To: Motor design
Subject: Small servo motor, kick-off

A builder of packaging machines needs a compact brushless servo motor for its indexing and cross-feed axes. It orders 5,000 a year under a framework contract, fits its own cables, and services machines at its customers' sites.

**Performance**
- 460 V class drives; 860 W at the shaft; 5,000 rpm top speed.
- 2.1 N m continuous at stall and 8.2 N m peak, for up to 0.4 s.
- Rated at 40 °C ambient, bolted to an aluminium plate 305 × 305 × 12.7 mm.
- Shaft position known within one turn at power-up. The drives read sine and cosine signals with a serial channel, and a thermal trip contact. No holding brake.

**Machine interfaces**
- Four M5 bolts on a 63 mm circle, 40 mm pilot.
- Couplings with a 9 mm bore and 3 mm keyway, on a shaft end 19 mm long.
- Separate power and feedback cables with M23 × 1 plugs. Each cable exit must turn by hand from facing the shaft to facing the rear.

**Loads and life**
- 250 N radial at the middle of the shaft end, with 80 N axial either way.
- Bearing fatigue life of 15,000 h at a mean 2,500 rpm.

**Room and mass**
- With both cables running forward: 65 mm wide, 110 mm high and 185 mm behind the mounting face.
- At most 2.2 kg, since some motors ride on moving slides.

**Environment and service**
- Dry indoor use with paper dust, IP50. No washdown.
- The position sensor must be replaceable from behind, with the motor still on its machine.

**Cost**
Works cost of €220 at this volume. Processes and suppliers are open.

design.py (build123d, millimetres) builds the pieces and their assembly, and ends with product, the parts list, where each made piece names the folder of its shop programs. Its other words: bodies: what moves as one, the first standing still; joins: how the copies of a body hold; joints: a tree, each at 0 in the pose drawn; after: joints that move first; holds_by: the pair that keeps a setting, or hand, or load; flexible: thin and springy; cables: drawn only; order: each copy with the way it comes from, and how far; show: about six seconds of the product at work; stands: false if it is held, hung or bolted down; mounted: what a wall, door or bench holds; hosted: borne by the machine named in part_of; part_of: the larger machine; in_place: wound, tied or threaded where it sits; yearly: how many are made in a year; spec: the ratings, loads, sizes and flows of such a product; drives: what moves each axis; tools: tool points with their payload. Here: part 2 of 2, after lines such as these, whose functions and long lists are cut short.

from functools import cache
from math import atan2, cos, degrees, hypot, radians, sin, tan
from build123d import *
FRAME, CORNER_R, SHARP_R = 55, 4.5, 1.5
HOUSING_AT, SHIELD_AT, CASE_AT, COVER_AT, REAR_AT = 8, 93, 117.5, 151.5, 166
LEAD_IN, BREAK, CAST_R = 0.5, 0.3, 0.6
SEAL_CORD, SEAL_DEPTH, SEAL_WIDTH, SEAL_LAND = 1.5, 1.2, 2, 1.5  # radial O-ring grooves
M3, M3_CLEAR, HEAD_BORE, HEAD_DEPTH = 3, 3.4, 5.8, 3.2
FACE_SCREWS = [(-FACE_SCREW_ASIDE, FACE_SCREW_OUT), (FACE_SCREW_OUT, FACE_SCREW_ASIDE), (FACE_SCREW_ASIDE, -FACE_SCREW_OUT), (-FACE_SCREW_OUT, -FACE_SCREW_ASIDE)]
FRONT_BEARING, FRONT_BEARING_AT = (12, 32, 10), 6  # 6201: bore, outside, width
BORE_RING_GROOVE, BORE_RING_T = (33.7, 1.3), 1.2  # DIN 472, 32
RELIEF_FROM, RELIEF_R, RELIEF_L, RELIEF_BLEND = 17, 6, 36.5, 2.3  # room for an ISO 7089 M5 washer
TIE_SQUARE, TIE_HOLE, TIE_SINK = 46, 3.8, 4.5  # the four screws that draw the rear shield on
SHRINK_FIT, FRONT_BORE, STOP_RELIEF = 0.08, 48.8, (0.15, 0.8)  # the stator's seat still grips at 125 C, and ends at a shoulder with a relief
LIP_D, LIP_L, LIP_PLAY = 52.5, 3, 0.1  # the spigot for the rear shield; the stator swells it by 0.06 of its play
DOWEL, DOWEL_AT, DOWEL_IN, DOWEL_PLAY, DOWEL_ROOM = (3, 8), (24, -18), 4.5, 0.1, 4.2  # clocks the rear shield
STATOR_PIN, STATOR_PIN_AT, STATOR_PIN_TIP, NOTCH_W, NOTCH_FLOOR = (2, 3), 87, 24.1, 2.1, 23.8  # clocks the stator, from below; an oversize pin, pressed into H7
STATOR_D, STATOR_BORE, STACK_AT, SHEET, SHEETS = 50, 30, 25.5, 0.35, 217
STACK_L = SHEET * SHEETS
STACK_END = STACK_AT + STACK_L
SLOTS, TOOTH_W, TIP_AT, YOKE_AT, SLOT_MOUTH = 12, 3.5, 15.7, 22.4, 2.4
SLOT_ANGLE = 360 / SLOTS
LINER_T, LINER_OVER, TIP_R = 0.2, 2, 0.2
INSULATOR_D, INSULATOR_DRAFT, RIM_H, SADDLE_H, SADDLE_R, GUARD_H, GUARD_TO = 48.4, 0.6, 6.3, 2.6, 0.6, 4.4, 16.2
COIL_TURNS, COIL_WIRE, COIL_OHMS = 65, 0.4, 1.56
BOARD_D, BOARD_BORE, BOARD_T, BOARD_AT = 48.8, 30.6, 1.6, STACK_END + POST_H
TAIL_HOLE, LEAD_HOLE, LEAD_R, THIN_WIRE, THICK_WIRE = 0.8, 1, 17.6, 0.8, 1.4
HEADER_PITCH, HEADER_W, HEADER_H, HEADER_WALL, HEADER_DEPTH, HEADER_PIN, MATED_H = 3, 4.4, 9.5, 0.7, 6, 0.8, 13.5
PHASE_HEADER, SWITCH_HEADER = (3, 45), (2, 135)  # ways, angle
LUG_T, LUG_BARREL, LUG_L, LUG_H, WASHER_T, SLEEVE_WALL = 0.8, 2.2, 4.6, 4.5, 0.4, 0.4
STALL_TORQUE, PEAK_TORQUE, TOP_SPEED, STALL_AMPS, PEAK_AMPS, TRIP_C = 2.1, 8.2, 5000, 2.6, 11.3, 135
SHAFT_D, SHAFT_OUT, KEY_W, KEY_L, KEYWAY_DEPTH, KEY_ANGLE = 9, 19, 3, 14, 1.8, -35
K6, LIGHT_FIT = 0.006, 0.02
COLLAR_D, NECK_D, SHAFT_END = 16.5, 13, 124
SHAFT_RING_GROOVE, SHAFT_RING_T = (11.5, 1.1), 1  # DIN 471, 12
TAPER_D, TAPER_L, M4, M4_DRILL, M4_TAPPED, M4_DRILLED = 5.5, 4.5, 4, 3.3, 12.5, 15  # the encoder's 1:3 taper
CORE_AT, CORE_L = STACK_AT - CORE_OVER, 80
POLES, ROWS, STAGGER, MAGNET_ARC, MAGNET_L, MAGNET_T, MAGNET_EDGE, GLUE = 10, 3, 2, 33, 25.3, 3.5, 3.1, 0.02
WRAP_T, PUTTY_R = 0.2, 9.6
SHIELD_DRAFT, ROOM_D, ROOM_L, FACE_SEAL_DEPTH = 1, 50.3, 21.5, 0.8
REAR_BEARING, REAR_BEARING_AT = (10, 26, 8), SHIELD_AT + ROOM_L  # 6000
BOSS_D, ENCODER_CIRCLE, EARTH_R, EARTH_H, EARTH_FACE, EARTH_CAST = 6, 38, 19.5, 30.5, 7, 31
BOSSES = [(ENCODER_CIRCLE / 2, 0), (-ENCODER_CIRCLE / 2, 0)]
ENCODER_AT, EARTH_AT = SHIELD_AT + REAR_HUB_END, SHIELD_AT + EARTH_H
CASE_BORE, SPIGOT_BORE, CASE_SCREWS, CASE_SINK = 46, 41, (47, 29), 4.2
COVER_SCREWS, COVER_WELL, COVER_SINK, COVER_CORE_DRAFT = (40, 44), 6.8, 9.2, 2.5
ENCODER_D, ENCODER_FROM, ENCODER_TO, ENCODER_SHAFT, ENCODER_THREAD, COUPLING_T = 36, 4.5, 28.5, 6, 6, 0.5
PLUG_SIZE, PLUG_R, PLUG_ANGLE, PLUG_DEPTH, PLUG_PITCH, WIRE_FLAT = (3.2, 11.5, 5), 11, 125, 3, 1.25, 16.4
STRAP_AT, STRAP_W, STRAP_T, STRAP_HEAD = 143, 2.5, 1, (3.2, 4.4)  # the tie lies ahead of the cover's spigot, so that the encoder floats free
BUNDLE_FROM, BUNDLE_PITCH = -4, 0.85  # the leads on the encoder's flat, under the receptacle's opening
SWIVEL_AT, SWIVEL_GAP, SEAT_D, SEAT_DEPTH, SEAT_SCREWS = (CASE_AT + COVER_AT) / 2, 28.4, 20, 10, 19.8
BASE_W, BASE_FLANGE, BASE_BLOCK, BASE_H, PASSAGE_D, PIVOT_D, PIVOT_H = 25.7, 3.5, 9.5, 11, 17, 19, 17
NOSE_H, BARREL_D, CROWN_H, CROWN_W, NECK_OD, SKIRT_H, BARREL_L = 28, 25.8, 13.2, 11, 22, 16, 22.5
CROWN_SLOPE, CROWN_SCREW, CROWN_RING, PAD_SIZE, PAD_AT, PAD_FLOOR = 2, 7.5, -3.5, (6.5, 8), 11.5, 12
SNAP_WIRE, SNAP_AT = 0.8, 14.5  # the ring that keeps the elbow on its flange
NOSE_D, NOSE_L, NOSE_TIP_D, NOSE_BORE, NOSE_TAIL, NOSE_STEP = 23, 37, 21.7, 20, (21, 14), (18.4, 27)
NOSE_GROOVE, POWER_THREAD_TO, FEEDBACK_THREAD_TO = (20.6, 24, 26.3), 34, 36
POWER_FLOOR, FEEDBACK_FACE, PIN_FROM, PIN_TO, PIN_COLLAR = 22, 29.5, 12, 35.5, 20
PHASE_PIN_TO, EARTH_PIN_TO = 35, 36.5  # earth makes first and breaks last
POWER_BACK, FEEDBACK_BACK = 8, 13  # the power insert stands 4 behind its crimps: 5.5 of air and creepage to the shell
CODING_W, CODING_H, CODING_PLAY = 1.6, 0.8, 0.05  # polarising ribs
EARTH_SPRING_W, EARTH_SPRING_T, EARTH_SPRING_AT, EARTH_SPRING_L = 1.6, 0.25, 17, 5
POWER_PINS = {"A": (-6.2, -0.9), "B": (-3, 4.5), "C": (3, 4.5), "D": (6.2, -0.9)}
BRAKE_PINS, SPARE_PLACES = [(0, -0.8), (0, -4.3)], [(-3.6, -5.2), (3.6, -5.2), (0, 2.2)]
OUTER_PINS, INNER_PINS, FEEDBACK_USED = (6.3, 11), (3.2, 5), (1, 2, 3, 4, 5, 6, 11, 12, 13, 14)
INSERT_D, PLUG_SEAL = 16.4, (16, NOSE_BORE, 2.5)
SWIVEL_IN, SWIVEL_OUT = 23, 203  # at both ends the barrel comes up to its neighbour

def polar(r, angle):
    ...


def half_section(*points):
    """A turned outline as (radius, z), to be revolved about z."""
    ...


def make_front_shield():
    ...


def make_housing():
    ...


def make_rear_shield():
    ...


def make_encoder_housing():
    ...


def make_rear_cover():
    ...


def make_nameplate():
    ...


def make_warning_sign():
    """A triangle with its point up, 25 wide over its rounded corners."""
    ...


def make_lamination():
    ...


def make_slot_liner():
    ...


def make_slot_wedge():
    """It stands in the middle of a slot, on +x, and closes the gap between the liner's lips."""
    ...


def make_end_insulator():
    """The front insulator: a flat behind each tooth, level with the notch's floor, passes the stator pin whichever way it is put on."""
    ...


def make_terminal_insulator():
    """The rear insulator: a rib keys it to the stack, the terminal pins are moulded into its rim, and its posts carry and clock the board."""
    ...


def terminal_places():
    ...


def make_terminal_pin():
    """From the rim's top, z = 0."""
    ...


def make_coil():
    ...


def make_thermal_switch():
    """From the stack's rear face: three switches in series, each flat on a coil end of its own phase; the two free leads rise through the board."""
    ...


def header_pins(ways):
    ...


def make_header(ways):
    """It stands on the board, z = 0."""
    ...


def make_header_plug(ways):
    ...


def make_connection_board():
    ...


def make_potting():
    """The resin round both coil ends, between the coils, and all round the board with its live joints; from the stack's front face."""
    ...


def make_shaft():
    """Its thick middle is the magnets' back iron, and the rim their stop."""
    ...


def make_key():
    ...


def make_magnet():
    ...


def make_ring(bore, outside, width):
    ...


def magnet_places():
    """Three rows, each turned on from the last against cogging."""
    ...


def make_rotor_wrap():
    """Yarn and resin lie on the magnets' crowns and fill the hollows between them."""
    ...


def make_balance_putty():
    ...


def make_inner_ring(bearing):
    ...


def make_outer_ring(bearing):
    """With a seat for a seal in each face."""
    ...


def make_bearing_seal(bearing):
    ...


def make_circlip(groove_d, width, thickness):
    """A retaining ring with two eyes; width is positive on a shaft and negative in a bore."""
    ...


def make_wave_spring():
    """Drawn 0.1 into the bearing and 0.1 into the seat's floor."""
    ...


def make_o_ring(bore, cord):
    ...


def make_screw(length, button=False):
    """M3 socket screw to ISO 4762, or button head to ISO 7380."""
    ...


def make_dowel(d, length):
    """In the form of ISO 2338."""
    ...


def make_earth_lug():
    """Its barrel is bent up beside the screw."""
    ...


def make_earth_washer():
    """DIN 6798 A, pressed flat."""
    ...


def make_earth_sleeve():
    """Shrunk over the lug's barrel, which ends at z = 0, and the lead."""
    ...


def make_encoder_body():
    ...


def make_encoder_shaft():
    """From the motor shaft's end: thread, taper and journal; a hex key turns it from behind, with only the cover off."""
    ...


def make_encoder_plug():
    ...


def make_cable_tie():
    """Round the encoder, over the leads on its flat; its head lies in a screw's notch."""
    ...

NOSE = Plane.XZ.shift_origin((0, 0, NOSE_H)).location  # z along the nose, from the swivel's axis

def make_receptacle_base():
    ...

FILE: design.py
def make_receptacle_elbow():
    r = BARREL_D / 2
    crown = Plane.XY.rotated((CROWN_SLOPE, 0, 0)).move(Pos(0, 0, NOSE_H + CROWN_H))
    with BuildPart() as back:
        with BuildSketch(Plane.XY.offset(BASE_H)):
            Circle(r + 0.2)
            Rectangle(BARREL_D + 0.4, BARREL_L + 5, align=(Align.CENTER, Align.MAX))
        extrude(amount=2 * NOSE_H)
        split(bisect_by=crown, keep=Keep.BOTTOM)
        fillet(back.faces().sort_by(Axis.Z)[-1].edges().sort_by(Axis.Y)[1:], 2.5)
    with BuildPart() as elbow:
        # Barrel with a ridge, whose flat crown falls toward the nose; round at the back and bevelled in front
        with BuildSketch(Plane(NOSE).offset(-r - 1)) as section:
            Circle(r)
            Polygon(polar(r, 33), (CROWN_W / 2 - 0.6, CROWN_H + 1), (0.6 - CROWN_W / 2, CROWN_H + 1), polar(r, 147), align=None)
        extrude(amount=BARREL_L + r + 1)
        add(back.part, mode=Mode.INTERSECT)
        Box(BARREL_D, BARREL_D, SKIRT_H + 1, align=(Align.CENTER, Align.MIN, Align.MIN), mode=Mode.SUBTRACT)
        revolve(NOSE * half_section((r - 1.1, BARREL_L), (r + 3, BARREL_L - 7), (r + 3, BARREL_L)), Axis((0, 0, NOSE_H), (0, 1, 0)), mode=Mode.SUBTRACT)
        # Skirt and neck
        revolve(half_section((0, BASE_H), (NECK_OD / 2, BASE_H), (NECK_OD / 2, SKIRT_H), (r - 0.4, SKIRT_H + 0.8), (r - 0.1, NOSE_H), (0, NOSE_H)), Axis.Z)
        # The sunk screw of the wiring cap and a ring in the crown, and a thumb pad on each side
        with BuildSketch(crown):
            with Locations((0, CROWN_SCREW), (0, CROWN_RING)):
                Circle(2.8)
                Circle(2.1, mode=Mode.SUBTRACT)
        extrude(amount=0.3, both=True, mode=Mode.SUBTRACT)
        with BuildSketch(crown):
            with Locations((0, CROWN_SCREW)):
                RegularPolygon(1, 6, major_radius=False)
        extrude(amount=1.3, both=True, mode=Mode.SUBTRACT)
        for side in (-1, 1):
            with BuildSketch(Plane((side * PAD_FLOOR, -PAD_AT, NOSE_H), x_dir=(0, 1, 0), z_dir=(side, 0, 0))):
                RectangleRounded(*PAD_SIZE, 1.5)
            extrude(amount=2, mode=Mode.SUBTRACT)
        # Groove into which the snap ring opens
        with Locations((0, 0, SNAP_AT)):
            Cylinder(PIVOT_D / 2 + SNAP_WIRE + 0.03, SNAP_WIRE + 0.02, mode=Mode.SUBTRACT)
        # Swivel seat, passage for the leads, seat of the nose
        revolve(half_section((0, BASE_H), (PIVOT_D / 2 + 0.03, BASE_H), (PIVOT_D / 2 + 0.03, PIVOT_H + 0.1), (PASSAGE_D / 2, PIVOT_H + 0.1), (PASSAGE_D / 2, NOSE_H + 6), (0, NOSE_H + 9)), Axis.Z, mode=Mode.SUBTRACT)
        with BuildSketch(Plane(NOSE)):
            Circle(NOSE_STEP[0] / 2)
        extrude(amount=BARREL_L, mode=Mode.SUBTRACT)
        with BuildSketch(Plane(NOSE).offset(NOSE_TAIL[1])):
            Circle(NOSE_TAIL[0] / 2)
        extrude(amount=BARREL_L, mode=Mode.SUBTRACT)
    return elbow.part


def make_snap_ring():
    with BuildPart() as ring:
        with BuildSketch(Plane.XZ):
            with Locations((PIVOT_D / 2, 0)):
                Circle(SNAP_WIRE / 2)
        revolve(axis=Axis.Z, revolution_arc=340)
    return ring.part


def coding(bore, start, end, play=0):
    """A rib along the top of a bore, or with play the groove for it."""
    with BuildPart() as rib:
        with Locations((0, bore / 2 - CODING_H - play, start)):
            Box(CODING_W + 2 * play, CODING_H + (1 if play else BREAK), end - start, align=(Align.CENTER, Align.MIN, Align.MIN))
    return rib.part


def make_nose(thread_to, plug_key=False):
    """Four channels across the thread take the quick-lock plug's lugs; one rib clocks the insert, and another the feedback plug."""
    (tail, tail_at), (step, step_at), (groove, groove_from, groove_to), r, tip = NOSE_TAIL, NOSE_STEP, NOSE_GROOVE, NOSE_D / 2, NOSE_TIP_D / 2
    with BuildPart() as nose:
        revolve(half_section((step / 2, tail_at), (tail / 2, tail_at), (tail / 2, BARREL_L), (r + 0.3, BARREL_L), (r + 0.3, groove_from), (groove / 2, groove_from), (groove / 2, groove_to), (r, groove_to),
                             (r, thread_to - 0.6), (tip, thread_to), (tip, NOSE_L - 0.2), (tip - 0.2, NOSE_L), (NOSE_BORE / 2, NOSE_L), (NOSE_BORE / 2, step_at), (step / 2, step_at)), Axis.Z)
        with BuildSketch(Plane.XY.offset(groove_to)):
            with PolarLocations(tip, 4, 45):
                Rectangle(2, 3.4, align=(Align.MIN, Align.CENTER))
        extrude(amount=NOSE_L, mode=Mode.SUBTRACT)
        add(coding(step, tail_at, step_at))
        if plug_key:
            add(coding(NOSE_BORE, step_at + 1 + PLUG_SEAL[2] + LEAD_IN, NOSE_L - LEAD_IN))
    return nose.part


def nose_thread(thread_to):
    return [{"male": True, "d": NOSE_D, "pitch": 1, "from": [0, 0, NOSE_GROOVE[2]], "to": [0, 0, thread_to]}]


def feedback_places():
    """The seventeen places, numbered clockwise from the top."""
    return {n + 1: place for n, place in enumerate([polar(r, 75 - 360 * k / count) for r, count in (OUTER_PINS, INNER_PINS) for k in range(count)] + [(0, 0)])}


def contact_holes(pins, back):
    """Holes through an insert, wider at the back for the crimp barrels; pins: (place, diameter)."""
    with BuildPart() as holes:
        for place, d in pins:
            with Locations((*place, back)):
                Cylinder(d / 2, NOSE_L, align=(Align.CENTER, Align.CENTER, Align.MIN))
                Cylinder(d / 2 + 0.4, PIN_COLLAR - back, align=(Align.CENTER, Align.CENTER, Align.MIN))
    return holes.part


EARTH_SIDE = Rot(0, 0, degrees(atan2(*POWER_PINS["D"][::-1])))  # turns +x toward the earth contact


def make_power_insert():
    step, step_at = NOSE_STEP
    holes = contact_holes([(p, 2) for p in POWER_PINS.values()] + [(p, 1) for p in BRAKE_PINS + SPARE_PLACES], POWER_BACK)
    with BuildPart() as insert:
        revolve(half_section((0, POWER_BACK), (step / 2, POWER_BACK), (step / 2, step_at), (NOSE_BORE / 2, step_at), (NOSE_BORE / 2, NOSE_L - 0.2), (8.8, NOSE_L - 0.2), (INSERT_D / 2, POWER_FLOOR), (0, POWER_FLOOR)), Axis.Z)
        # The plug's key, the groove for the nose's rib, and the earth spring's pocket
        with Locations((0, INSERT_D / 2 - LEAD_IN, POWER_FLOOR)):
            Box(CODING_W, CODING_H + LEAD_IN, NOSE_L - LEAD_IN - POWER_FLOOR, align=(Align.CENTER, Align.MIN, Align.MIN))
        add(coding(step, POWER_BACK, step_at, CODING_PLAY), mode=Mode.SUBTRACT)
        add(holes, mode=Mode.SUBTRACT)
        with Locations(EARTH_SIDE * Pos(hypot(*POWER_PINS["D"]), 0, EARTH_SPRING_AT)):
            Box(step / 2, EARTH_SPRING_W + 0.04, EARTH_SPRING_L + 0.2, align=(Align.MIN, Align.CENTER, Align.CENTER), mode=Mode.SUBTRACT)
    return insert.part


def make_earth_spring():
    """A bow from the earth contact's barrel to the nose's bore, on +x; drawn 0.1 into the nose."""
    foot, crown, half = hypot(*POWER_PINS["D"]) + 1.4, NOSE_STEP[0] / 2 + 0.1 - EARTH_SPRING_T, EARTH_SPRING_L / 2
    line = [(foot, -half), (foot, 0.6 - half), (crown, -0.3), (crown, 0.3), (foot, half - 0.6), (foot, half)]
    with BuildPart() as spring:
        extrude(half_section(*line, *[(r + EARTH_SPRING_T, z) for r, z in line[::-1]]), EARTH_SPRING_W / 2, both=True)
    return spring.part


def make_feedback_insert():
    step, step_at = NOSE_STEP
    holes = contact_holes([(p, 1) for p in feedback_places().values()], FEEDBACK_BACK)
    with BuildPart() as insert:
        revolve(half_section((0, FEEDBACK_BACK), (step / 2, FEEDBACK_BACK), (step / 2, step_at), (NOSE_BORE / 2, step_at), (NOSE_BORE / 2, step_at + 1), (INSERT_D / 2, step_at + 1), (INSERT_D / 2, FEEDBACK_FACE), (0, FEEDBACK_FACE)), Axis.Z)
        add(coding(step, FEEDBACK_BACK, FEEDBACK_FACE, CODING_PLAY), mode=Mode.SUBTRACT)
        add(holes, mode=Mode.SUBTRACT)
    return insert.part


def make_contact(d, tip=PIN_TO):
    r = d / 2
    with BuildPart() as pin:
        revolve(half_section((0, PIN_FROM), (r + 0.4, PIN_FROM), (r + 0.4, PIN_COLLAR), (r, PIN_COLLAR), (r, tip), (0, tip)), Axis.Z)
        fillet(pin.edges().group_by(Axis.Z)[-1], 0.8 * r)
    return pin.part


# ---- Places

MOTOR = Plane((0, 0, FRAME / 2), x_dir=(-1, 0, 0), z_dir=(0, 1, 0)).location
POWER, FEEDBACK = Pos(-SWIVEL_GAP / 2, SWIVEL_AT, FRAME), Pos(SWIVEL_GAP / 2, SWIVEL_AT, FRAME)
FORWARD = Rot(180, 0, 0)


def at(station, angle=0, x=0, y=0):
    return MOTOR * Rot(0, 0, angle) * Pos(x, y, station)


def corners(width, height):
    return [(sx * width / 2, sy * height / 2) for sx in (-1, 1) for sy in (-1, 1)]


def names(piece, count, first=1):
    return [f"{piece}-{n}" for n in range(first, first + count)]


def world(x, y, z):
    return list((MOTOR * Pos(x, y, z)).position)


def lead(d, colour, way, seat, body, pin):
    """A wire along a way inside the body, then up through a receptacle to the back of a pin; its bends are rounded to 3.3 diameters."""
    end = (seat * NOSE * Pos(*pin, PIN_FROM)).position
    riser = (seat * Pos(0.85 * pin[0], 0.85 * pin[1], BASE_FLANGE)).position
    points = [Vector(world(*p)) for p in way] + [riser, Vector(end.X, riser.Y, end.Z), end]
    through = [(points[0], points[1] - points[0])]
    for a, b, c in zip(points, points[1:], points[2:]):
        arrive, leave = (b - a).normalized(), (c - b).normalized()
        setback = max(3.3 * d * tan(radians(arrive.get_angle(leave) / 2)), 0.8)
        through += [(b - arrive * setback, arrive), (b + leave * setback, leave)]
    through.append((end, end - points[-2]))
    return {"d": d, "finish": f"{colour} plastic", "through": [[body if p.Z > FRAME + PIVOT_H else "frame", list(p), list(v.normalized())] for p, v in through]}


def from_header(header, way, mouth):
    """From a plug on one of the stator's headers, over the encoder's front edge to the mouth of a receptacle's opening."""
    ways, angle = header
    x, y, _ = (Rot(0, 0, angle) * Pos(*header_pins(ways)[way])).position
    top = BOARD_AT + BOARD_T + MATED_H
    return [(x, y, top), (x, y, top + 2.5), mouth]


def from_plug(place, turn):
    """From the encoder's plug, over its edge and forward along its flat, where the leads close up."""
    side, top = (place - 3.5) * PLUG_PITCH, ENCODER_AT + ENCODER_TO - PLUG_DEPTH + PLUG_SIZE[2]
    way = [(PLUG_R, side, top), (PLUG_R, side, top + 3.5), (WIRE_FLAT + 0.7, side, top + 3.5), (WIRE_FLAT + 0.7, BUNDLE_FROM + place * BUNDLE_PITCH, turn)]
    return [tuple((Rot(0, 0, PLUG_ANGLE) * Pos(*point)).position) for point in way]


def wiring():
    pins, inboard, opening = feedback_places(), SWIVEL_GAP / 2 - 0.6, FRAME / 2 - SEAT_DEPTH + 2
    turn = lambda pin: SWIVEL_AT + 0.85 * pin[1]
    mouth = lambda side, pin: (side * min(SWIVEL_GAP / 2 - side * 0.85 * pin[0], inboard), opening, turn(pin))
    power = lambda colour, way, pin: lead(THICK_WIRE, colour, way, POWER, "power elbow", POWER_PINS[pin])
    signal = lambda colour, way, pin: lead(THIN_WIRE, colour, way, FEEDBACK, "feedback elbow", pins[pin])
    encoder = zip((12, 11, 6, 1, 5, 2, 4, 3), ("blue", "red", "green", "white", "grey", "brown", "black", "pink"))
    lug = [(LUG_L, EARTH_R, EARTH_AT + z) for z in (LUG_H, LUG_H + 3)]
    return [
        *[power(colour, from_header(PHASE_HEADER, way, mouth(1, POWER_PINS[pin])), pin) for way, (pin, colour) in enumerate(zip("ABC", ("brown", "black", "blue")))],
        power("green", lug + [(LUG_L + 3, EARTH_R + 4.5, turn(POWER_PINS["D"]) + 0.5)], "D"),
        *[signal("white", from_header(SWITCH_HEADER, way, mouth(-1, pins[pin])), pin) for way, pin in enumerate((14, 13))],
        *[signal(colour, from_plug(place, turn(pins[pin])), pin) for place, (pin, colour) in enumerate(encoder)],
    ]


if __name__ == "__main__":
    lamination, liner, wedge, terminal, coil, magnet, putty = make_lamination(), make_slot_liner(), make_slot_wedge(), make_terminal_pin(), make_coil(), make_magnet(), make_balance_putty()
    tie_screw, case_screw, face_screw, cover_screw, short_screw, base_screw = *[make_screw(length) for length in (50, 35, 12, 10, 6)], make_screw(8, button=True)
    base, elbow, snap_ring, power_pin, signal_pin = make_receptacle_base(), make_receptacle_elbow(), make_snap_ring(), make_contact(2, PHASE_PIN_TO), make_contact(1)
    case_seal, base_seal, nose_seal = make_o_ring(43, SEAL_CORD), make_o_ring(21, 1), make_o_ring(20, SEAL_CORD)
    front_lip, rear_lip = make_bearing_seal(FRONT_BEARING), make_bearing_seal(REAR_BEARING)
    phase_header, switch_header = at(BOARD_AT + BOARD_T, PHASE_HEADER[1]), at(BOARD_AT + BOARD_T, SWITCH_HEADER[1])
    seal_middle = SEAL_LAND + SEAL_WIDTH / 2
    assembly = Compound(children=[
        at(HOUSING_AT) * make_housing(),  # Housing-1
        at(0) * make_front_shield(),  # Front shield-1
        at(SHIELD_AT) * make_rear_shield(),  # Rear shield-1
        at(CASE_AT) * make_encoder_housing(),  # Encoder housing-1
        at(COVER_AT) * make_rear_cover(),  # Rear cover-1
        Pos(FRAME / 2, SWIVEL_AT, FRAME / 2) * Rot(0, 90, 90) * make_nameplate(),  # Nameplate-1
        at(REAR_AT) * make_warning_sign(),  # Warning sign-1
        *[at(STACK_AT + k * SHEET) * lamination for k in range(SHEETS)],  # Lamination
        *[at(STACK_AT - LINER_OVER, k * SLOT_ANGLE) * liner for k in range(SLOTS)],  # Slot liner
        *[at(STACK_AT - LINER_OVER, (k + 0.5) * SLOT_ANGLE) * wedge for k in range(SLOTS)],  # Slot wedge
        at(STACK_AT) * FORWARD * make_end_insulator(),  # End insulator-1
        at(STACK_END) * make_terminal_insulator(),  # Terminal insulator-1
        *[at(STACK_END + RIM_H) * place * terminal for place in terminal_places()],  # Terminal pin
        *[at(STACK_AT + STACK_L / 2, k * SLOT_ANGLE) * coil for k in range(SLOTS)],  # Coil
        at(STACK_END) * make_thermal_switch(),  # Thermal switch-1
        at(BOARD_AT) * make_connection_board(),  # Connection board-1
        at(STACK_AT) * make_potting(),  # Potting-1
        phase_header * make_header(PHASE_HEADER[0]),  # Phase header-1
        phase_header * make_header_plug(PHASE_HEADER[0]),  # Phase plug-1
        switch_header * make_header(SWITCH_HEADER[0]),  # Trip header-1
        switch_header * make_header_plug(SWITCH_HEADER[0]),  # Trip plug-1
        at(STATOR_PIN_AT, y=-STATOR_PIN_TIP) * Rot(90, 0, 0) * make_dowel(STATOR_PIN[0] + LIGHT_FIT, STATOR_PIN[1]),  # Stator pin-1
        at(SHIELD_AT - DOWEL_IN, 0, *DOWEL_AT) * make_dowel(*DOWEL),  # Shield dowel-1
        at(0, KEY_ANGLE) * make_shaft(),  # Shaft-1
        at(0, KEY_ANGLE) * make_key(),  # Key-1
        *[at(STACK_AT, KEY_ANGLE) * place * magnet for place in magnet_places()],  # Magnet
        at(STACK_AT, KEY_ANGLE) * make_rotor_wrap(),  # Rotor wrap-1
        at(CORE_AT, x=PUTTY_R) * FORWARD * putty,  # Balance putty-1
        at(CORE_AT + CORE_L, y=PUTTY_R) * putty,  # Balance putty-2
        at(FRONT_BEARING_AT) * make_inner_ring(FRONT_BEARING),  # Front bearing inner-1
        at(FRONT_BEARING_AT) * make_outer_ring(FRONT_BEARING),  # Front bearing outer-1
        *[at(FRONT_BEARING_AT + z) * front_lip for z in (BREAK, FRONT_BEARING[2] - 1)],  # Front bearing seal
        at(REAR_BEARING_AT) * make_inner_ring(REAR_BEARING),  # Rear bearing inner-1
        at(REAR_BEARING_AT) * make_outer_ring(REAR_BEARING),  # Rear bearing outer-1
        *[at(REAR_BEARING_AT + z) * rear_lip for z in (BREAK, REAR_BEARING[2] - 1)],  # Rear bearing seal
        at(FRONT_BEARING_AT + FRONT_BEARING[2]) * make_circlip(BORE_RING_GROOVE[0], -2.6, BORE_RING_T),  # Retaining ring-1
        at(FRONT_BEARING_AT - SHAFT_RING_T) * make_circlip(SHAFT_RING_GROOVE[0], 1.7, SHAFT_RING_T),  # Shaft circlip-1
        at(REAR_BEARING_AT + REAR_BEARING[2]) * make_wave_spring(),  # Wave spring-1
        at(HOUSING_AT + seal_middle) * make_o_ring(46, SEAL_CORD),  # Front O-ring-1
        at(SHIELD_AT + LIP_L + FACE_SEAL_DEPTH / 2) * make_o_ring(STATOR_D, 1),  # Stator O-ring-1
        *[at(z) * case_seal for z in (CASE_AT + seal_middle, COVER_AT - seal_middle)],  # Rear O-ring
        *[at(HEAD_DEPTH, 0, x, y) * FORWARD * face_screw for x, y in FACE_SCREWS],  # Face screw
        *[at(HOUSING_AT + RELIEF_L + TIE_SINK, 0, x, y) * FORWARD * tie_screw for x, y in corners(TIE_SQUARE, TIE_SQUARE)],  # Tie screw
        *[at(COVER_AT - CASE_SINK, 0, x, y) * case_screw for x, y in corners(*CASE_SCREWS)],  # Case screw
        *[at(REAR_AT - COVER_SINK, 0, x, y) * cover_screw for x, y in corners(*COVER_SCREWS)],  # Cover screw
        at(ENCODER_AT) * make_encoder_body(),  # Encoder body-1
        at(SHAFT_END) * make_encoder_shaft(),  # Encoder shaft-1
        at(ENCODER_AT) * make_encoder_plug(),  # Encoder plug-1
        at(STRAP_AT) * make_cable_tie(),  # Cable tie-1
        *[at(ENCODER_AT + COUPLING_T, 0, x, y) * short_screw for x, y in BOSSES],  # Encoder screw
        at(EARTH_AT, y=EARTH_R) * make_earth_lug(),  # Earth lug-1
        at(EARTH_AT + LUG_H, 0, LUG_L, EARTH_R) * make_earth_sleeve(),  # Earth sleeve-1
        at(EARTH_AT + LUG_T, y=EARTH_R) * make_earth_washer(),  # Earth washer-1
        at(EARTH_AT + LUG_T + WASHER_T, y=EARTH_R) * short_screw,  # Earth screw-1
        *[seat * base for seat in (POWER, FEEDBACK)],  # Receptacle base
        *[seat * Pos(0, 0, FACE_SEAL_DEPTH / 2) * base_seal for seat in (POWER, FEEDBACK)],  # Base O-ring
        *[seat * Pos(x, y, BASE_FLANGE) * base_screw for seat in (POWER, FEEDBACK) for x, y in corners(SEAT_SCREWS, SEAT_SCREWS)],  # Base screw
        *[seat * elbow for seat in (POWER, FEEDBACK)],  # Receptacle elbow
        *[seat * Pos(0, 0, SNAP_AT) * snap_ring for seat in (POWER, FEEDBACK)],  # Swivel ring
        POWER * NOSE * make_nose(POWER_THREAD_TO),  # Power nose-1
        FEEDBACK * NOSE * make_nose(FEEDBACK_THREAD_TO, plug_key=True),  # Feedback nose-1
        *[seat * NOSE * Pos(0, 0, sum(NOSE_GROOVE[1:]) / 2) * nose_seal for seat in (POWER, FEEDBACK)],  # Nose O-ring
        POWER * NOSE * make_power_insert(),  # Power insert-1
        FEEDBACK * NOSE * make_feedback_insert(),  # Feedback insert-1
        FEEDBACK * NOSE * Pos(0, 0, NOSE_STEP[1] + 1) * make_ring(*PLUG_SEAL),  # Plug seal-1
        *[POWER * NOSE * Pos(*POWER_PINS[pin]) * power_pin for pin in "ABC"],  # Power contact
        POWER * NOSE * Pos(*POWER_PINS["D"]) * make_contact(2, EARTH_PIN_TO),  # Earth contact-1
        POWER * NOSE * EARTH_SIDE * Pos(0, 0, EARTH_SPRING_AT) * make_earth_spring(),  # Earth spring-1
        *[POWER * NOSE * Pos(*place) * signal_pin for place in BRAKE_PINS],  # Brake contact
        *[FEEDBACK * NOSE * Pos(*feedback_places()[n]) * signal_pin for n in FEEDBACK_USED],  # Signal contact
    ])

REAR, FRONT, UP, AXIS = [0, 1, 0], [0, -1, 0], [0, 0, 1], [0, -1, 0]
LAMINATIONS, LINERS, COILS, MAGNETS = names("Lamination", SHEETS), names("Slot liner", SLOTS), names("Coil", SLOTS), names("Magnet", ROWS * POLES)
POWER_CONTACTS, SIGNAL_CONTACTS = names("Power contact", 3) + ["Earth contact-1"] + names("Brake contact", len(BRAKE_PINS)), names("Signal contact", len(FEEDBACK_USED))
WEDGES, PINS, HEADERS = names("Slot wedge", SLOTS), names("Terminal pin", 2 * SLOTS), ["Phase header-1", "Trip header-1"]
IN_HOUSING = LAMINATIONS[int(STOP_RELIEF[1] / SHEET) + 1:int((SHIELD_AT + LIP_L - LEAD_IN - STACK_AT) / SHEET)]
LOCKED = {"Housing-1": names("Face screw", 4), "Rear shield-1": names("Tie screw", 4) + names("Case screw", 4) + names("Encoder screw", 2),
          "Encoder housing-1": names("Base screw", 8) + names("Cover screw", 4), "Shaft-1": ["Encoder shaft-1"]}
BEARING_6201, BEARING_6000 = "sealed ball bearing 6201-2RS C3 12x32x10", "sealed ball bearing 6000-2RS C3 10x26x8"
RECEPTACLE, ENCODER = "M23 rotatable angled receptacle housing with separate snap-on flange", "absolute encoder 36 mm, 128 sin/cos, RS-485, 7 to 12 V 60 mA, to 110 C, taper shaft"
product = {
    "name": "Brushless servo motor",
    "yearly": 5000,
    "pieces": {
        "Housing": {"folder": "housing", "material": "aluminium 6063-T6", "finish": "black paint"},
        "Front shield": {"folder": "front_shield", "material": "aluminium A380", "finish": "aluminium"},
        "Rear shield": {"folder": "rear_shield", "material": "aluminium A380", "finish": "black paint"},
        "Encoder housing": {"folder": "encoder_housing", "material": "aluminium 6063-T6", "finish": "black paint"},
        "Rear cover": {"folder": "rear_cover", "material": "aluminium A380", "finish": "black paint"},
        "Nameplate": {"folder": "nameplate", "material": "PET", "finish": "light grey plastic"},
        "Lamination": {"folder": "lamination", "material": "electrical steel M270-35A", "finish": "steel"},
        "Slot liner": {"folder": "slot_liner", "material": "PET", "finish": "white plastic", "flexible": True},  # aramid-polyester-aramid laminate (NMN), class F, 155 C
        "Slot wedge": {"folder": "slot_wedge", "material": "PET", "finish": "white plastic", "flexible": True},
        "End insulator": {"folder": "end_insulator", "material": "PPS-GF40", "finish": "#d8cfb4 plastic"},
        "Terminal insulator": {"folder": "terminal_insulator", "material": "PPS-GF40", "finish": "#d8cfb4 plastic"},
        "Connection board": {"folder": "connection_board", "material": "FR4", "finish": "green plastic"},
        "Shaft": {"folder": "shaft", "material": "steel C45", "finish": "steel"},
        "Coil": {"bought": f"enamelled copper winding wire {COIL_WIRE} mm, grade 2, class H, {COIL_TURNS} turns", "material": "copper", "finish": "copper", "grams": 12.8},
        "Potting": {"bought": "two-part filled epoxy potting resin, class H", "material": "epoxy", "finish": "clear", "grams": 35},
        "Thermal switch": {"bought": f"three insulated bimetal thermal switches 13.5 x 5.4 x 2.4 wired in series, {TRIP_C} C, normally closed, 250 V 2 A", "finish": "white plastic", "grams": 1.7},
        "Terminal pin": {"bought": "tinned bobbin terminal pin 0.6 x 7", "material": "phosphor bronze", "finish": "tin"},
        "Phase header": {"bought": "keyed latching 3-way board connector, 3 pitch, 600 V 8 A, 150 C", "finish": "black plastic", "grams": 0.7},
        "Phase plug": {"bought": "keyed latching 3-way crimp plug, 3 pitch, 600 V 8 A, 150 C", "finish": "black plastic", "grams": 0.6},
        "Trip header": {"bought": "keyed latching 2-way board connector, 3 pitch, 150 C", "finish": "black plastic", "grams": 0.5},
        "Trip plug": {"bought": "keyed latching 2-way crimp plug, 3 pitch, 150 C", "finish": "black plastic", "grams": 0.4},
        "Stator pin": {"bought": "ground dowel pin 2x3, 0.02 oversize", "material": "bearing steel 100Cr6", "finish": "steel"},
        "Shield dowel": {"bought": "ISO2338 3x8", "finish": "steel"},
        "Cable tie": {"bought": "cable tie 2.5 x 150, heat-stabilised", "material": "PA6", "finish": "white plastic", "flexible": True},
        "Key": {"bought": "parallel key DIN 6885 AB 3x3x14", "material": "steel C45", "finish": "steel"},
        "Magnet": {"bought": "NdFeB arc magnet N50SH, nickel plated", "finish": "nickel", "grams": 4.6},
        "Rotor wrap": {"bought": "aramid yarn in epoxy", "finish": "#c9a63a plastic", "grams": 4},
        "Balance putty": {"bought": "epoxy balancing putty", "finish": "blue plastic", "grams": 0.01},
        "Front bearing inner": {"bought": BEARING_6201, "material": "bearing steel 100Cr6", "finish": "steel"},
        "Front bearing outer": {"bought": BEARING_6201, "material": "bearing steel 100Cr6", "finish": "steel"},
        "Front bearing seal": {"bought": BEARING_6201, "material": "rubber FKM", "finish": "#7a1418 plastic"},
        "Rear bearing inner": {"bought": BEARING_6000, "material": "bearing steel 100Cr6", "finish": "steel"},
        "Rear bearing outer": {"bought": BEARING_6000, "material": "bearing steel 100Cr6", "finish": "steel"},
        "Rear bearing seal": {"bought": BEARING_6000, "material": "rubber FKM", "finish": "#7a1418 plastic"},
        "Retaining ring": {"bought": "circlip DIN 472 32x1.2", "material": "spring steel", "finish": "blackened steel", "flexible": True},
        "Shaft circlip": {"bought": "circlip DIN 471 12x1", "material": "spring steel", "finish": "blackened steel", "flexible": True},
        "Wave spring": {"bought": "wave spring for a 26 bearing bore, strip 3.4 x 0.4, free height 2.8, 100 N at 2.0", "material": "spring steel", "finish": "blackened steel", "flexible": True},
        "Front O-ring": {"bought": "ORING 46x1.5", "material": "rubber FKM"},
        "Stator O-ring": {"bought": "ORING 50x1", "material": "rubber FKM"},
        "Rear O-ring": {"bought": "ORING 43x1.5", "material": "rubber FKM"},
        "Base O-ring": {"bought": "ORING 21x1", "material": "rubber FKM"},
        "Nose O-ring": {"bought": "ORING 20x1.5", "material": "rubber FKM", "finish": "#1f332b plastic"},
        "Face screw": {"bought": "ISO4762 M3x12", "finish": "zinc steel"},
        "Tie screw": {"bought": "ISO4762 M3x50", "finish": "blackened steel"},
        "Case screw": {"bought": "ISO4762 M3x35", "finish": "zinc steel"},
        "Cover screw": {"bought": "ISO4762 M3x10", "finish": "blackened steel"},
        "Encoder screw": {"bought": "ISO4762 M3x6", "finish": "zinc steel"},
        "Earth screw": {"bought": "ISO4762 M3x6", "finish": "zinc steel"},
        "Base screw": {"bought": "ISO7380 M3x8", "finish": "blackened steel"},
        "Earth washer": {"bought": "serrated lock washer DIN 6798 A 3.2", "material": "spring steel", "finish": "zinc steel"},
        "Earth lug": {"bought": "crimp ring terminal M3, bent 90 degrees, 0.5 mm2", "material": "copper", "finish": "tin"},
        "Earth sleeve": {"bought": "heat-shrink sleeving 3/1, adhesive-lined", "material": "TPE", "finish": "green plastic"},
        "Warning sign": {"bought": "hot-surface sign ISO 7010 W017, 25 mm, self-adhesive polyester, to 150 C", "material": "PET", "finish": "#f5b800 plastic"},
        "Encoder body": {"bought": ENCODER, "finish": "dark grey plastic", "grams": 58},
        "Encoder shaft": {"bought": ENCODER, "finish": "steel", "grams": 7, "threads": [{"male": True, "d": M4, "pitch": 0.7, "from": [0, 0, -TAPER_L], "to": [0, 0, -TAPER_L - ENCODER_THREAD]}]},
        "Encoder plug": {"bought": "keyed 8-way crimp plug, 1.25 pitch", "finish": "white plastic", "grams": 0.3},
        "Receptacle base": {"bought": RECEPTACLE, "material": "zinc", "finish": "black paint", "grams": 22},
        "Receptacle elbow": {"bought": RECEPTACLE, "material": "zinc", "finish": "black paint", "grams": 48},
        "Swivel ring": {"bought": RECEPTACLE, "material": "stainless spring steel 301", "finish": "steel", "flexible": True},
        "Power nose": {"bought": RECEPTACLE, "material": "zinc", "finish": "nickel", "grams": 13, "threads": nose_thread(POWER_THREAD_TO), "hosted": True},
        "Feedback nose": {"bought": RECEPTACLE, "material": "zinc", "finish": "nickel", "grams": 13, "threads": nose_thread(FEEDBACK_THREAD_TO), "hosted": True},
        "Power insert": {"bought": "M23 power insert, 9 places, 630 V", "material": "PBT-GF30 V0", "finish": "#7a1014 plastic", "grams": 5},
        "Feedback insert": {"bought": "M23 signal insert, 17 places", "material": "PBT-GF30 V0", "finish": "#e6e2d3 plastic", "grams": 5},
        "Plug seal": {"bought": "M23 plug face seal", "material": "rubber FKM", "finish": "#3f8a2a plastic"},
        "Power contact": {"bought": "crimp pin contact 2 mm, 20 A", "material": "brass C360", "finish": "gold"},
        "Earth contact": {"bought": "leading crimp pin contact 2 mm, 20 A", "material": "brass C360", "finish": "gold"},
        "Earth spring": {"bought": "earthing spring of the M23 power insert", "material": "phosphor bronze", "finish": "nickel", "flexible": True},
        "Brake contact": {"bought": "crimp pin contact 1 mm, 7 A", "material": "brass C360", "finish": "gold"},
        "Signal contact": {"bought": "crimp pin contact 1 mm, 7 A", "material": "brass C360", "finish": "gold"},
    },
    "bodies": {
        "frame": ["Housing-1"],
        "rotor": ["Shaft-1", "Key-1", *MAGNETS, "Rotor wrap-1", *names("Balance putty", 2), "Front bearing inner-1", "Rear bearing inner-1", "Shaft circlip-1", "Encoder shaft-1"],
        "power elbow": ["Receptacle elbow-1", "Swivel ring-1", "Power nose-1", "Nose O-ring-1", "Power insert-1", "Earth spring-1", *POWER_CONTACTS],
        "feedback elbow": ["Receptacle elbow-2", "Swivel ring-2", "Feedback nose-1", "Nose O-ring-2", "Feedback insert-1", "Plug seal-1", *SIGNAL_CONTACTS],
    },

    "joins": [
        # The sheets' varnish bonds in the oven; the housing is shrunk on at 180 C, up to its shoulder
        *[[a, b, "glue"] for a, b in zip(LAMINATIONS, LAMINATIONS[1:])],
        *[[sheet, "Housing-1", "press"] for sheet in IN_HOUSING],
        ["Stator pin-1", "Housing-1", "press"], ["Shield dowel-1", "Housing-1", "press"],
        *[[part, "Potting-1", "glue"] for part in LINERS + WEDGES + COILS + HEADERS + ["End insulator-1", "Terminal insulator-1", "Thermal switch-1", "Connection board-1", "Housing-1"]],
        *[["Terminal insulator-1", pin, "overmould"] for pin in PINS],
        *[[COILS[k // 2], pin, "solder"] for k, pin in enumerate(PINS)],
        *[[part, "Connection board-1", "solder"] for part in PINS + HEADERS + ["Thermal switch-1"]],
        ["Earth sleeve-1", "Earth lug-1", "glue"], ["Cable tie-1", "Encoder body-1", "tie"], ["Nameplate-1", "Encoder housing-1", "glue"], ["Warning sign-1", "Rear cover-1", "glue"],
        ["Key-1", "Shaft-1", "press"],
        *[[magnet, "Shaft-1", "glue"] for magnet in MAGNETS + names("Balance putty", 2)],
        *[["Rotor wrap-1", magnet, "glue"] for magnet in MAGNETS],
        ["Front bearing inner-1", "Shaft-1", "press"], ["Rear bearing inner-1", "Shaft-1", "press"],
        # Retaining compound takes the retaining ring's play out of the encoder's axial allowance
        ["Front bearing outer-1", "Front shield-1", "glue"],
        # Removable thread lock, screws at 1 N m; it also seals the four base screws whose holes open into the encoder's room
        *[[screw, tapped, "glue"] for tapped, screws in LOCKED.items() for screw in screws],
        ["Phase plug-1", "Phase header-1", "press"], ["Trip plug-1", "Trip header-1", "press"],
        ["Encoder plug-1", "Encoder body-1", "press"], ["Power insert-1", "Power nose-1", "press"], ["Feedback insert-1", "Feedback nose-1", "press"],
        *[[pin, "Power insert-1", "press"] for pin in POWER_CONTACTS], *[[pin, "Feedback insert-1", "press"] for pin in SIGNAL_CONTACTS],
        ["Plug seal-1", "Feedback insert-1", "press"],
    ],
    "joints": [
        {"name": "shaft", "type": "hinge", "on": "frame", "moves": "rotor", "at": world(0, 0, FRONT_BEARING_AT), "axis": AXIS},
        {"name": "power swivel", "type": "hinge", "on": "frame", "moves": "power elbow", "at": list((POWER * Pos(0, 0, BASE_H)).position), "axis": [0, 0, -1],
         "range": [-SWIVEL_IN, SWIVEL_OUT], "after": {"feedback swivel": 90}, "holds_by": ["Receptacle base-1", "Receptacle elbow-1"]},
        {"name": "feedback swivel", "type": "hinge", "on": "frame", "moves": "feedback elbow", "at": list((FEEDBACK * Pos(0, 0, BASE_H)).position), "axis": UP,
         "range": [-SWIVEL_IN, SWIVEL_OUT], "after": {"power swivel": 90}, "holds_by": ["Receptacle base-2", "Receptacle elbow-2"]},
    ],
    # With the magnets at 120 C the winding gives 2.16 N m at the stall current and 8.4 at the peak; the drive limits the torque to the rating when they are cold
    "drives": [{"joint": "shaft", "by": ["Coil-1", "Magnet-1"], "rated": STALL_TORQUE, "peak": PEAK_TORQUE, "speed": TOP_SPEED * 6, "brake": False}],
    # Rails, all from the drive in its cabinet, which also holds the fuses, the current and I2t limits, the emergency stop and safe torque-off:
    #   phases U, V, W, 460 V class, 1.84 A rms continuous and 8.0 A rms peak: power pins A, B, C, 0.5 mm2 leads to the phase plug, its header on the
    #     connection board, four coils a phase in star; neighbouring coils are wound opposite ways; 6.2 ohms a phase, 372 V back voltage at top speed;
    #     the sequence U, V, W turns the shaft clockwise, seen from its end (IEC 60034-8), and the encoder then counts up
    #   earth: power pin D, whose spring bonds the receptacle's shell; 0.5 mm2 lead to the lug on the rear shield; the joint faces of the body are bare
    #   the brake pins F and G stay unwired
    #   encoder, 9 V 60 mA: feedback pins 11 and 12; sine 1 and 2, cosine 3 and 4, data 5 and 6; eight leads to its plug
    #   thermal switches, the drive's 24 V trip input: feedback pins 13 and 14, two leads to the trip plug, its header on the connection board
    # The elbows are wired on the bench. Each lead is 30 longer than drawn, for plugging and swivelling; the spare length lies in the elbow
    "cables": wiring(),
    "order": [
        {"put": ["Housing-1"]},
        {"put": ["Stator pin-1"], "from": [0, 0, -1], "travel": 5},
        {"put": ["Shield dowel-1"], "from": REAR, "travel": 10},
        {"group": "stator", "steps": [
            {"put": LAMINATIONS[:1]},
            *[{"put": [sheet], "from": REAR, "travel": 2} for sheet in LAMINATIONS[1:]],
            {"put": LINERS, "from": REAR, "travel": 80},
            {"put": ["End insulator-1"], "from": FRONT, "travel": 10},
            {"group": "terminals", "steps": [{"put": ["Terminal insulator-1"]}, {"put": PINS, "from": REAR, "travel": 8}]},
            {"put": ["@terminals"], "from": REAR, "travel": 10},
            {"put": COILS, "in_place": "wound"},
            {"put": WEDGES, "from": REAR, "travel": 95},
            {"put": ["Thermal switch-1"], "from": REAR, "travel": 10},
            {"group": "board", "steps": [{"put": ["Connection board-1"]}, {"put": HEADERS, "from": REAR, "travel": 5}]},
            {"put": ["@board"], "from": REAR, "travel": 10},
        ]},
        {"put": ["@stator"], "from": REAR, "travel": 85},
        {"put": ["Potting-1"], "in_place": "poured"},
        {"put": ["Stator O-ring-1"], "from": REAR, "travel": 30},
        {"group": "rear end", "steps": [
            {"put": ["Rear shield-1"]},
            {"put": ["Wave spring-1"], "from": FRONT, "travel": 35},
            {"put": ["Rear O-ring-1"], "from": REAR, "travel": 10},
        ]},
        {"put": ["@rear end"], "from": REAR, "travel": 30},
        {"put": names("Tie screw", 4), "from": FRONT, "travel": 55},
        {"group": "front end", "steps": [
            {"put": ["Front shield-1"]},
            {"put": ["Front bearing outer-1", "Front bearing inner-1", *names("Front bearing seal", 2)], "from": REAR, "travel": 15},
            {"put": ["Retaining ring-1"], "from": REAR, "travel": 5},
            {"put": ["Front O-ring-1"], "from": REAR, "travel": 10},
        ]},
        {"group": "rotor", "steps": [
            {"put": ["Shaft-1"]},
            *[{"put": MAGNETS[row * POLES:(row + 1) * POLES], "from": REAR, "travel": 100} for row in range(ROWS)],
            {"put": ["Rotor wrap-1"], "in_place": "wound"},
            {"put": ["Balance putty-1"], "from": FRONT, "travel": 45},
            {"put": ["Balance putty-2"], "from": REAR, "travel": 20},
            {"put": ["Rear bearing inner-1", "Rear bearing outer-1", *names("Rear bearing seal", 2)], "from": REAR, "travel": 12},
            {"put": ["@front end"], "from": FRONT, "travel": 40},
            {"put": ["Shaft circlip-1"], "from": FRONT, "travel": 27},
        ]},
        {"put": ["@rotor"], "from": FRONT, "travel": 120},
        {"put": names("Face screw", 4), "from": FRONT, "travel": 16},
        {"put": ["Encoder housing-1"], "from": REAR, "travel": 40},
        {"put": names("Case screw", 4), "from": REAR, "travel": 40},
        {"put": names("Base O-ring", 2), "from": UP, "travel": 5},
        {"put": names("Receptacle base", 2), "from": UP, "travel": 5},
        {"put": names("Base screw", 8), "from": UP, "travel": 22},
        # Each wired elbow drops its plugs through its flange and snaps on
        {"group": "power elbow", "steps": [
            {"put": ["Receptacle elbow-1", "Swivel ring-1", "Power nose-1"]},
            {"group": "power insert", "steps": [{"put": ["Power insert-1"]}, {"put": POWER_CONTACTS, "from": REAR, "travel": 30}, {"put": ["Earth spring-1"], "from": list(Plane(EARTH_SIDE).x_dir.rotate(Axis.X, 90)), "travel": 4}]},
            {"put": ["@power insert"], "from": FRONT, "travel": 32},
            {"put": ["Nose O-ring-1"], "from": FRONT, "travel": 15},
        ]},
        {"group": "feedback elbow", "steps": [
            {"put": ["Receptacle elbow-2", "Swivel ring-2", "Feedback nose-1"]},
            {"group": "feedback insert", "steps": [{"put": ["Feedback insert-1"]}, {"put": SIGNAL_CONTACTS, "from": REAR, "travel": 25}]},
            {"put": ["@feedback insert"], "from": FRONT, "travel": 27},
            {"put": ["Plug seal-1"], "from": FRONT, "travel": 12},
            {"put": ["Nose O-ring-2"], "from": FRONT, "travel": 15},
        ]},
        {"put": ["@power elbow"], "from": UP, "travel": 10},
        {"put": ["@feedback elbow"], "from": UP, "travel": 10},
        # Plugs and earth lug go in through the open back, before the encoder
        {"put": ["Phase plug-1", "Trip plug-1"], "from": REAR, "travel": 40},
        {"group": "earth lead", "steps": [{"put": ["Earth lug-1"]}, {"put": ["Earth sleeve-1"], "from": REAR, "travel": 5}]},
        {"put": ["@earth lead"], "from": REAR, "travel": 30},
        {"group": "earth screw", "steps": [{"put": ["Earth screw-1"]}, {"put": ["Earth washer-1"], "from": FRONT, "travel": 7}]},
        {"put": ["@earth screw"], "from": REAR, "travel": 35},
        {"put": ["Encoder body-1", "Encoder shaft-1"], "from": REAR, "travel": 40},
        {"put": names("Encoder screw", 2), "from": REAR, "travel": 36},
        {"put": ["Encoder plug-1"], "from": REAR, "travel": 6},
        {"put": ["Cable tie-1"], "in_place": "tied"},
        {"group": "cover", "steps": [{"put": ["Rear cover-1"]}, {"put": ["Rear O-ring-2"], "from": FRONT, "travel": 5}]},
        {"put": ["@cover"], "from": REAR, "travel": 15},
        {"put": names("Cover screw", 4), "from": REAR, "travel": 22},
        {"put": ["Key-1"], "from": [-polar(1, KEY_ANGLE)[0], 0, polar(1, KEY_ANGLE)[1]], "travel": 5},
        {"put": ["Nameplate-1"], "from": [1, 0, 0], "travel": 3},
        {"put": ["Warning sign-1"], "from": REAR, "travel": 3},
    ],
    "show": [
        {"move": {"power swivel": 100, "feedback swivel": 100}, "seconds": 1},
        {"move": {"power swivel": 0, "feedback swivel": 0}, "seconds": 1},
        {"move": {"shaft": 90}, "seconds": 0.6},
        {"move": {"shaft": 180}, "seconds": 0.6},
        {"move": {"shaft": -180}, "seconds": 1},
        {"move": {"shaft": 1080}, "seconds": 2, "steady": True},
    ],
    "part_of": "packaging or handling machine",
    "stands": False,
    "mounted": ["Front shield-1"],
    "tools": [{"on": "Shaft-1", "at": world(0, 0, -SHAFT_OUT / 2), "payload_kg": 25}],  # the shaft carries no payload: this is its 250 N radial design load
    "spec": {
        "size": [FRAME, REAR_AT + SHAFT_OUT, 97],
        "grams": round(265 + (2600 - 265) * (FRAME / 70) ** 2, -1),
        "volts": 460, "watts": 860, "ip": 50,  # the watts are those at the shaft
        "mates": [["Front shield-1", "PCD 63"], ["Power nose-1", "M23x1"], ["Feedback nose-1", "M23x1"]],
        "loads": [{"on": "Shaft-1", "newtons": 250, "way": [0, 0, -1], "at": world(0, 0, -SHAFT_OUT / 2)},
                  {"on": "Shaft-1", "newtons": 80, "way": REAR, "at": world(0, 0, -SHAFT_OUT)},
                  {"joint": "shaft", "newton_metres": PEAK_TORQUE}],
    },
}
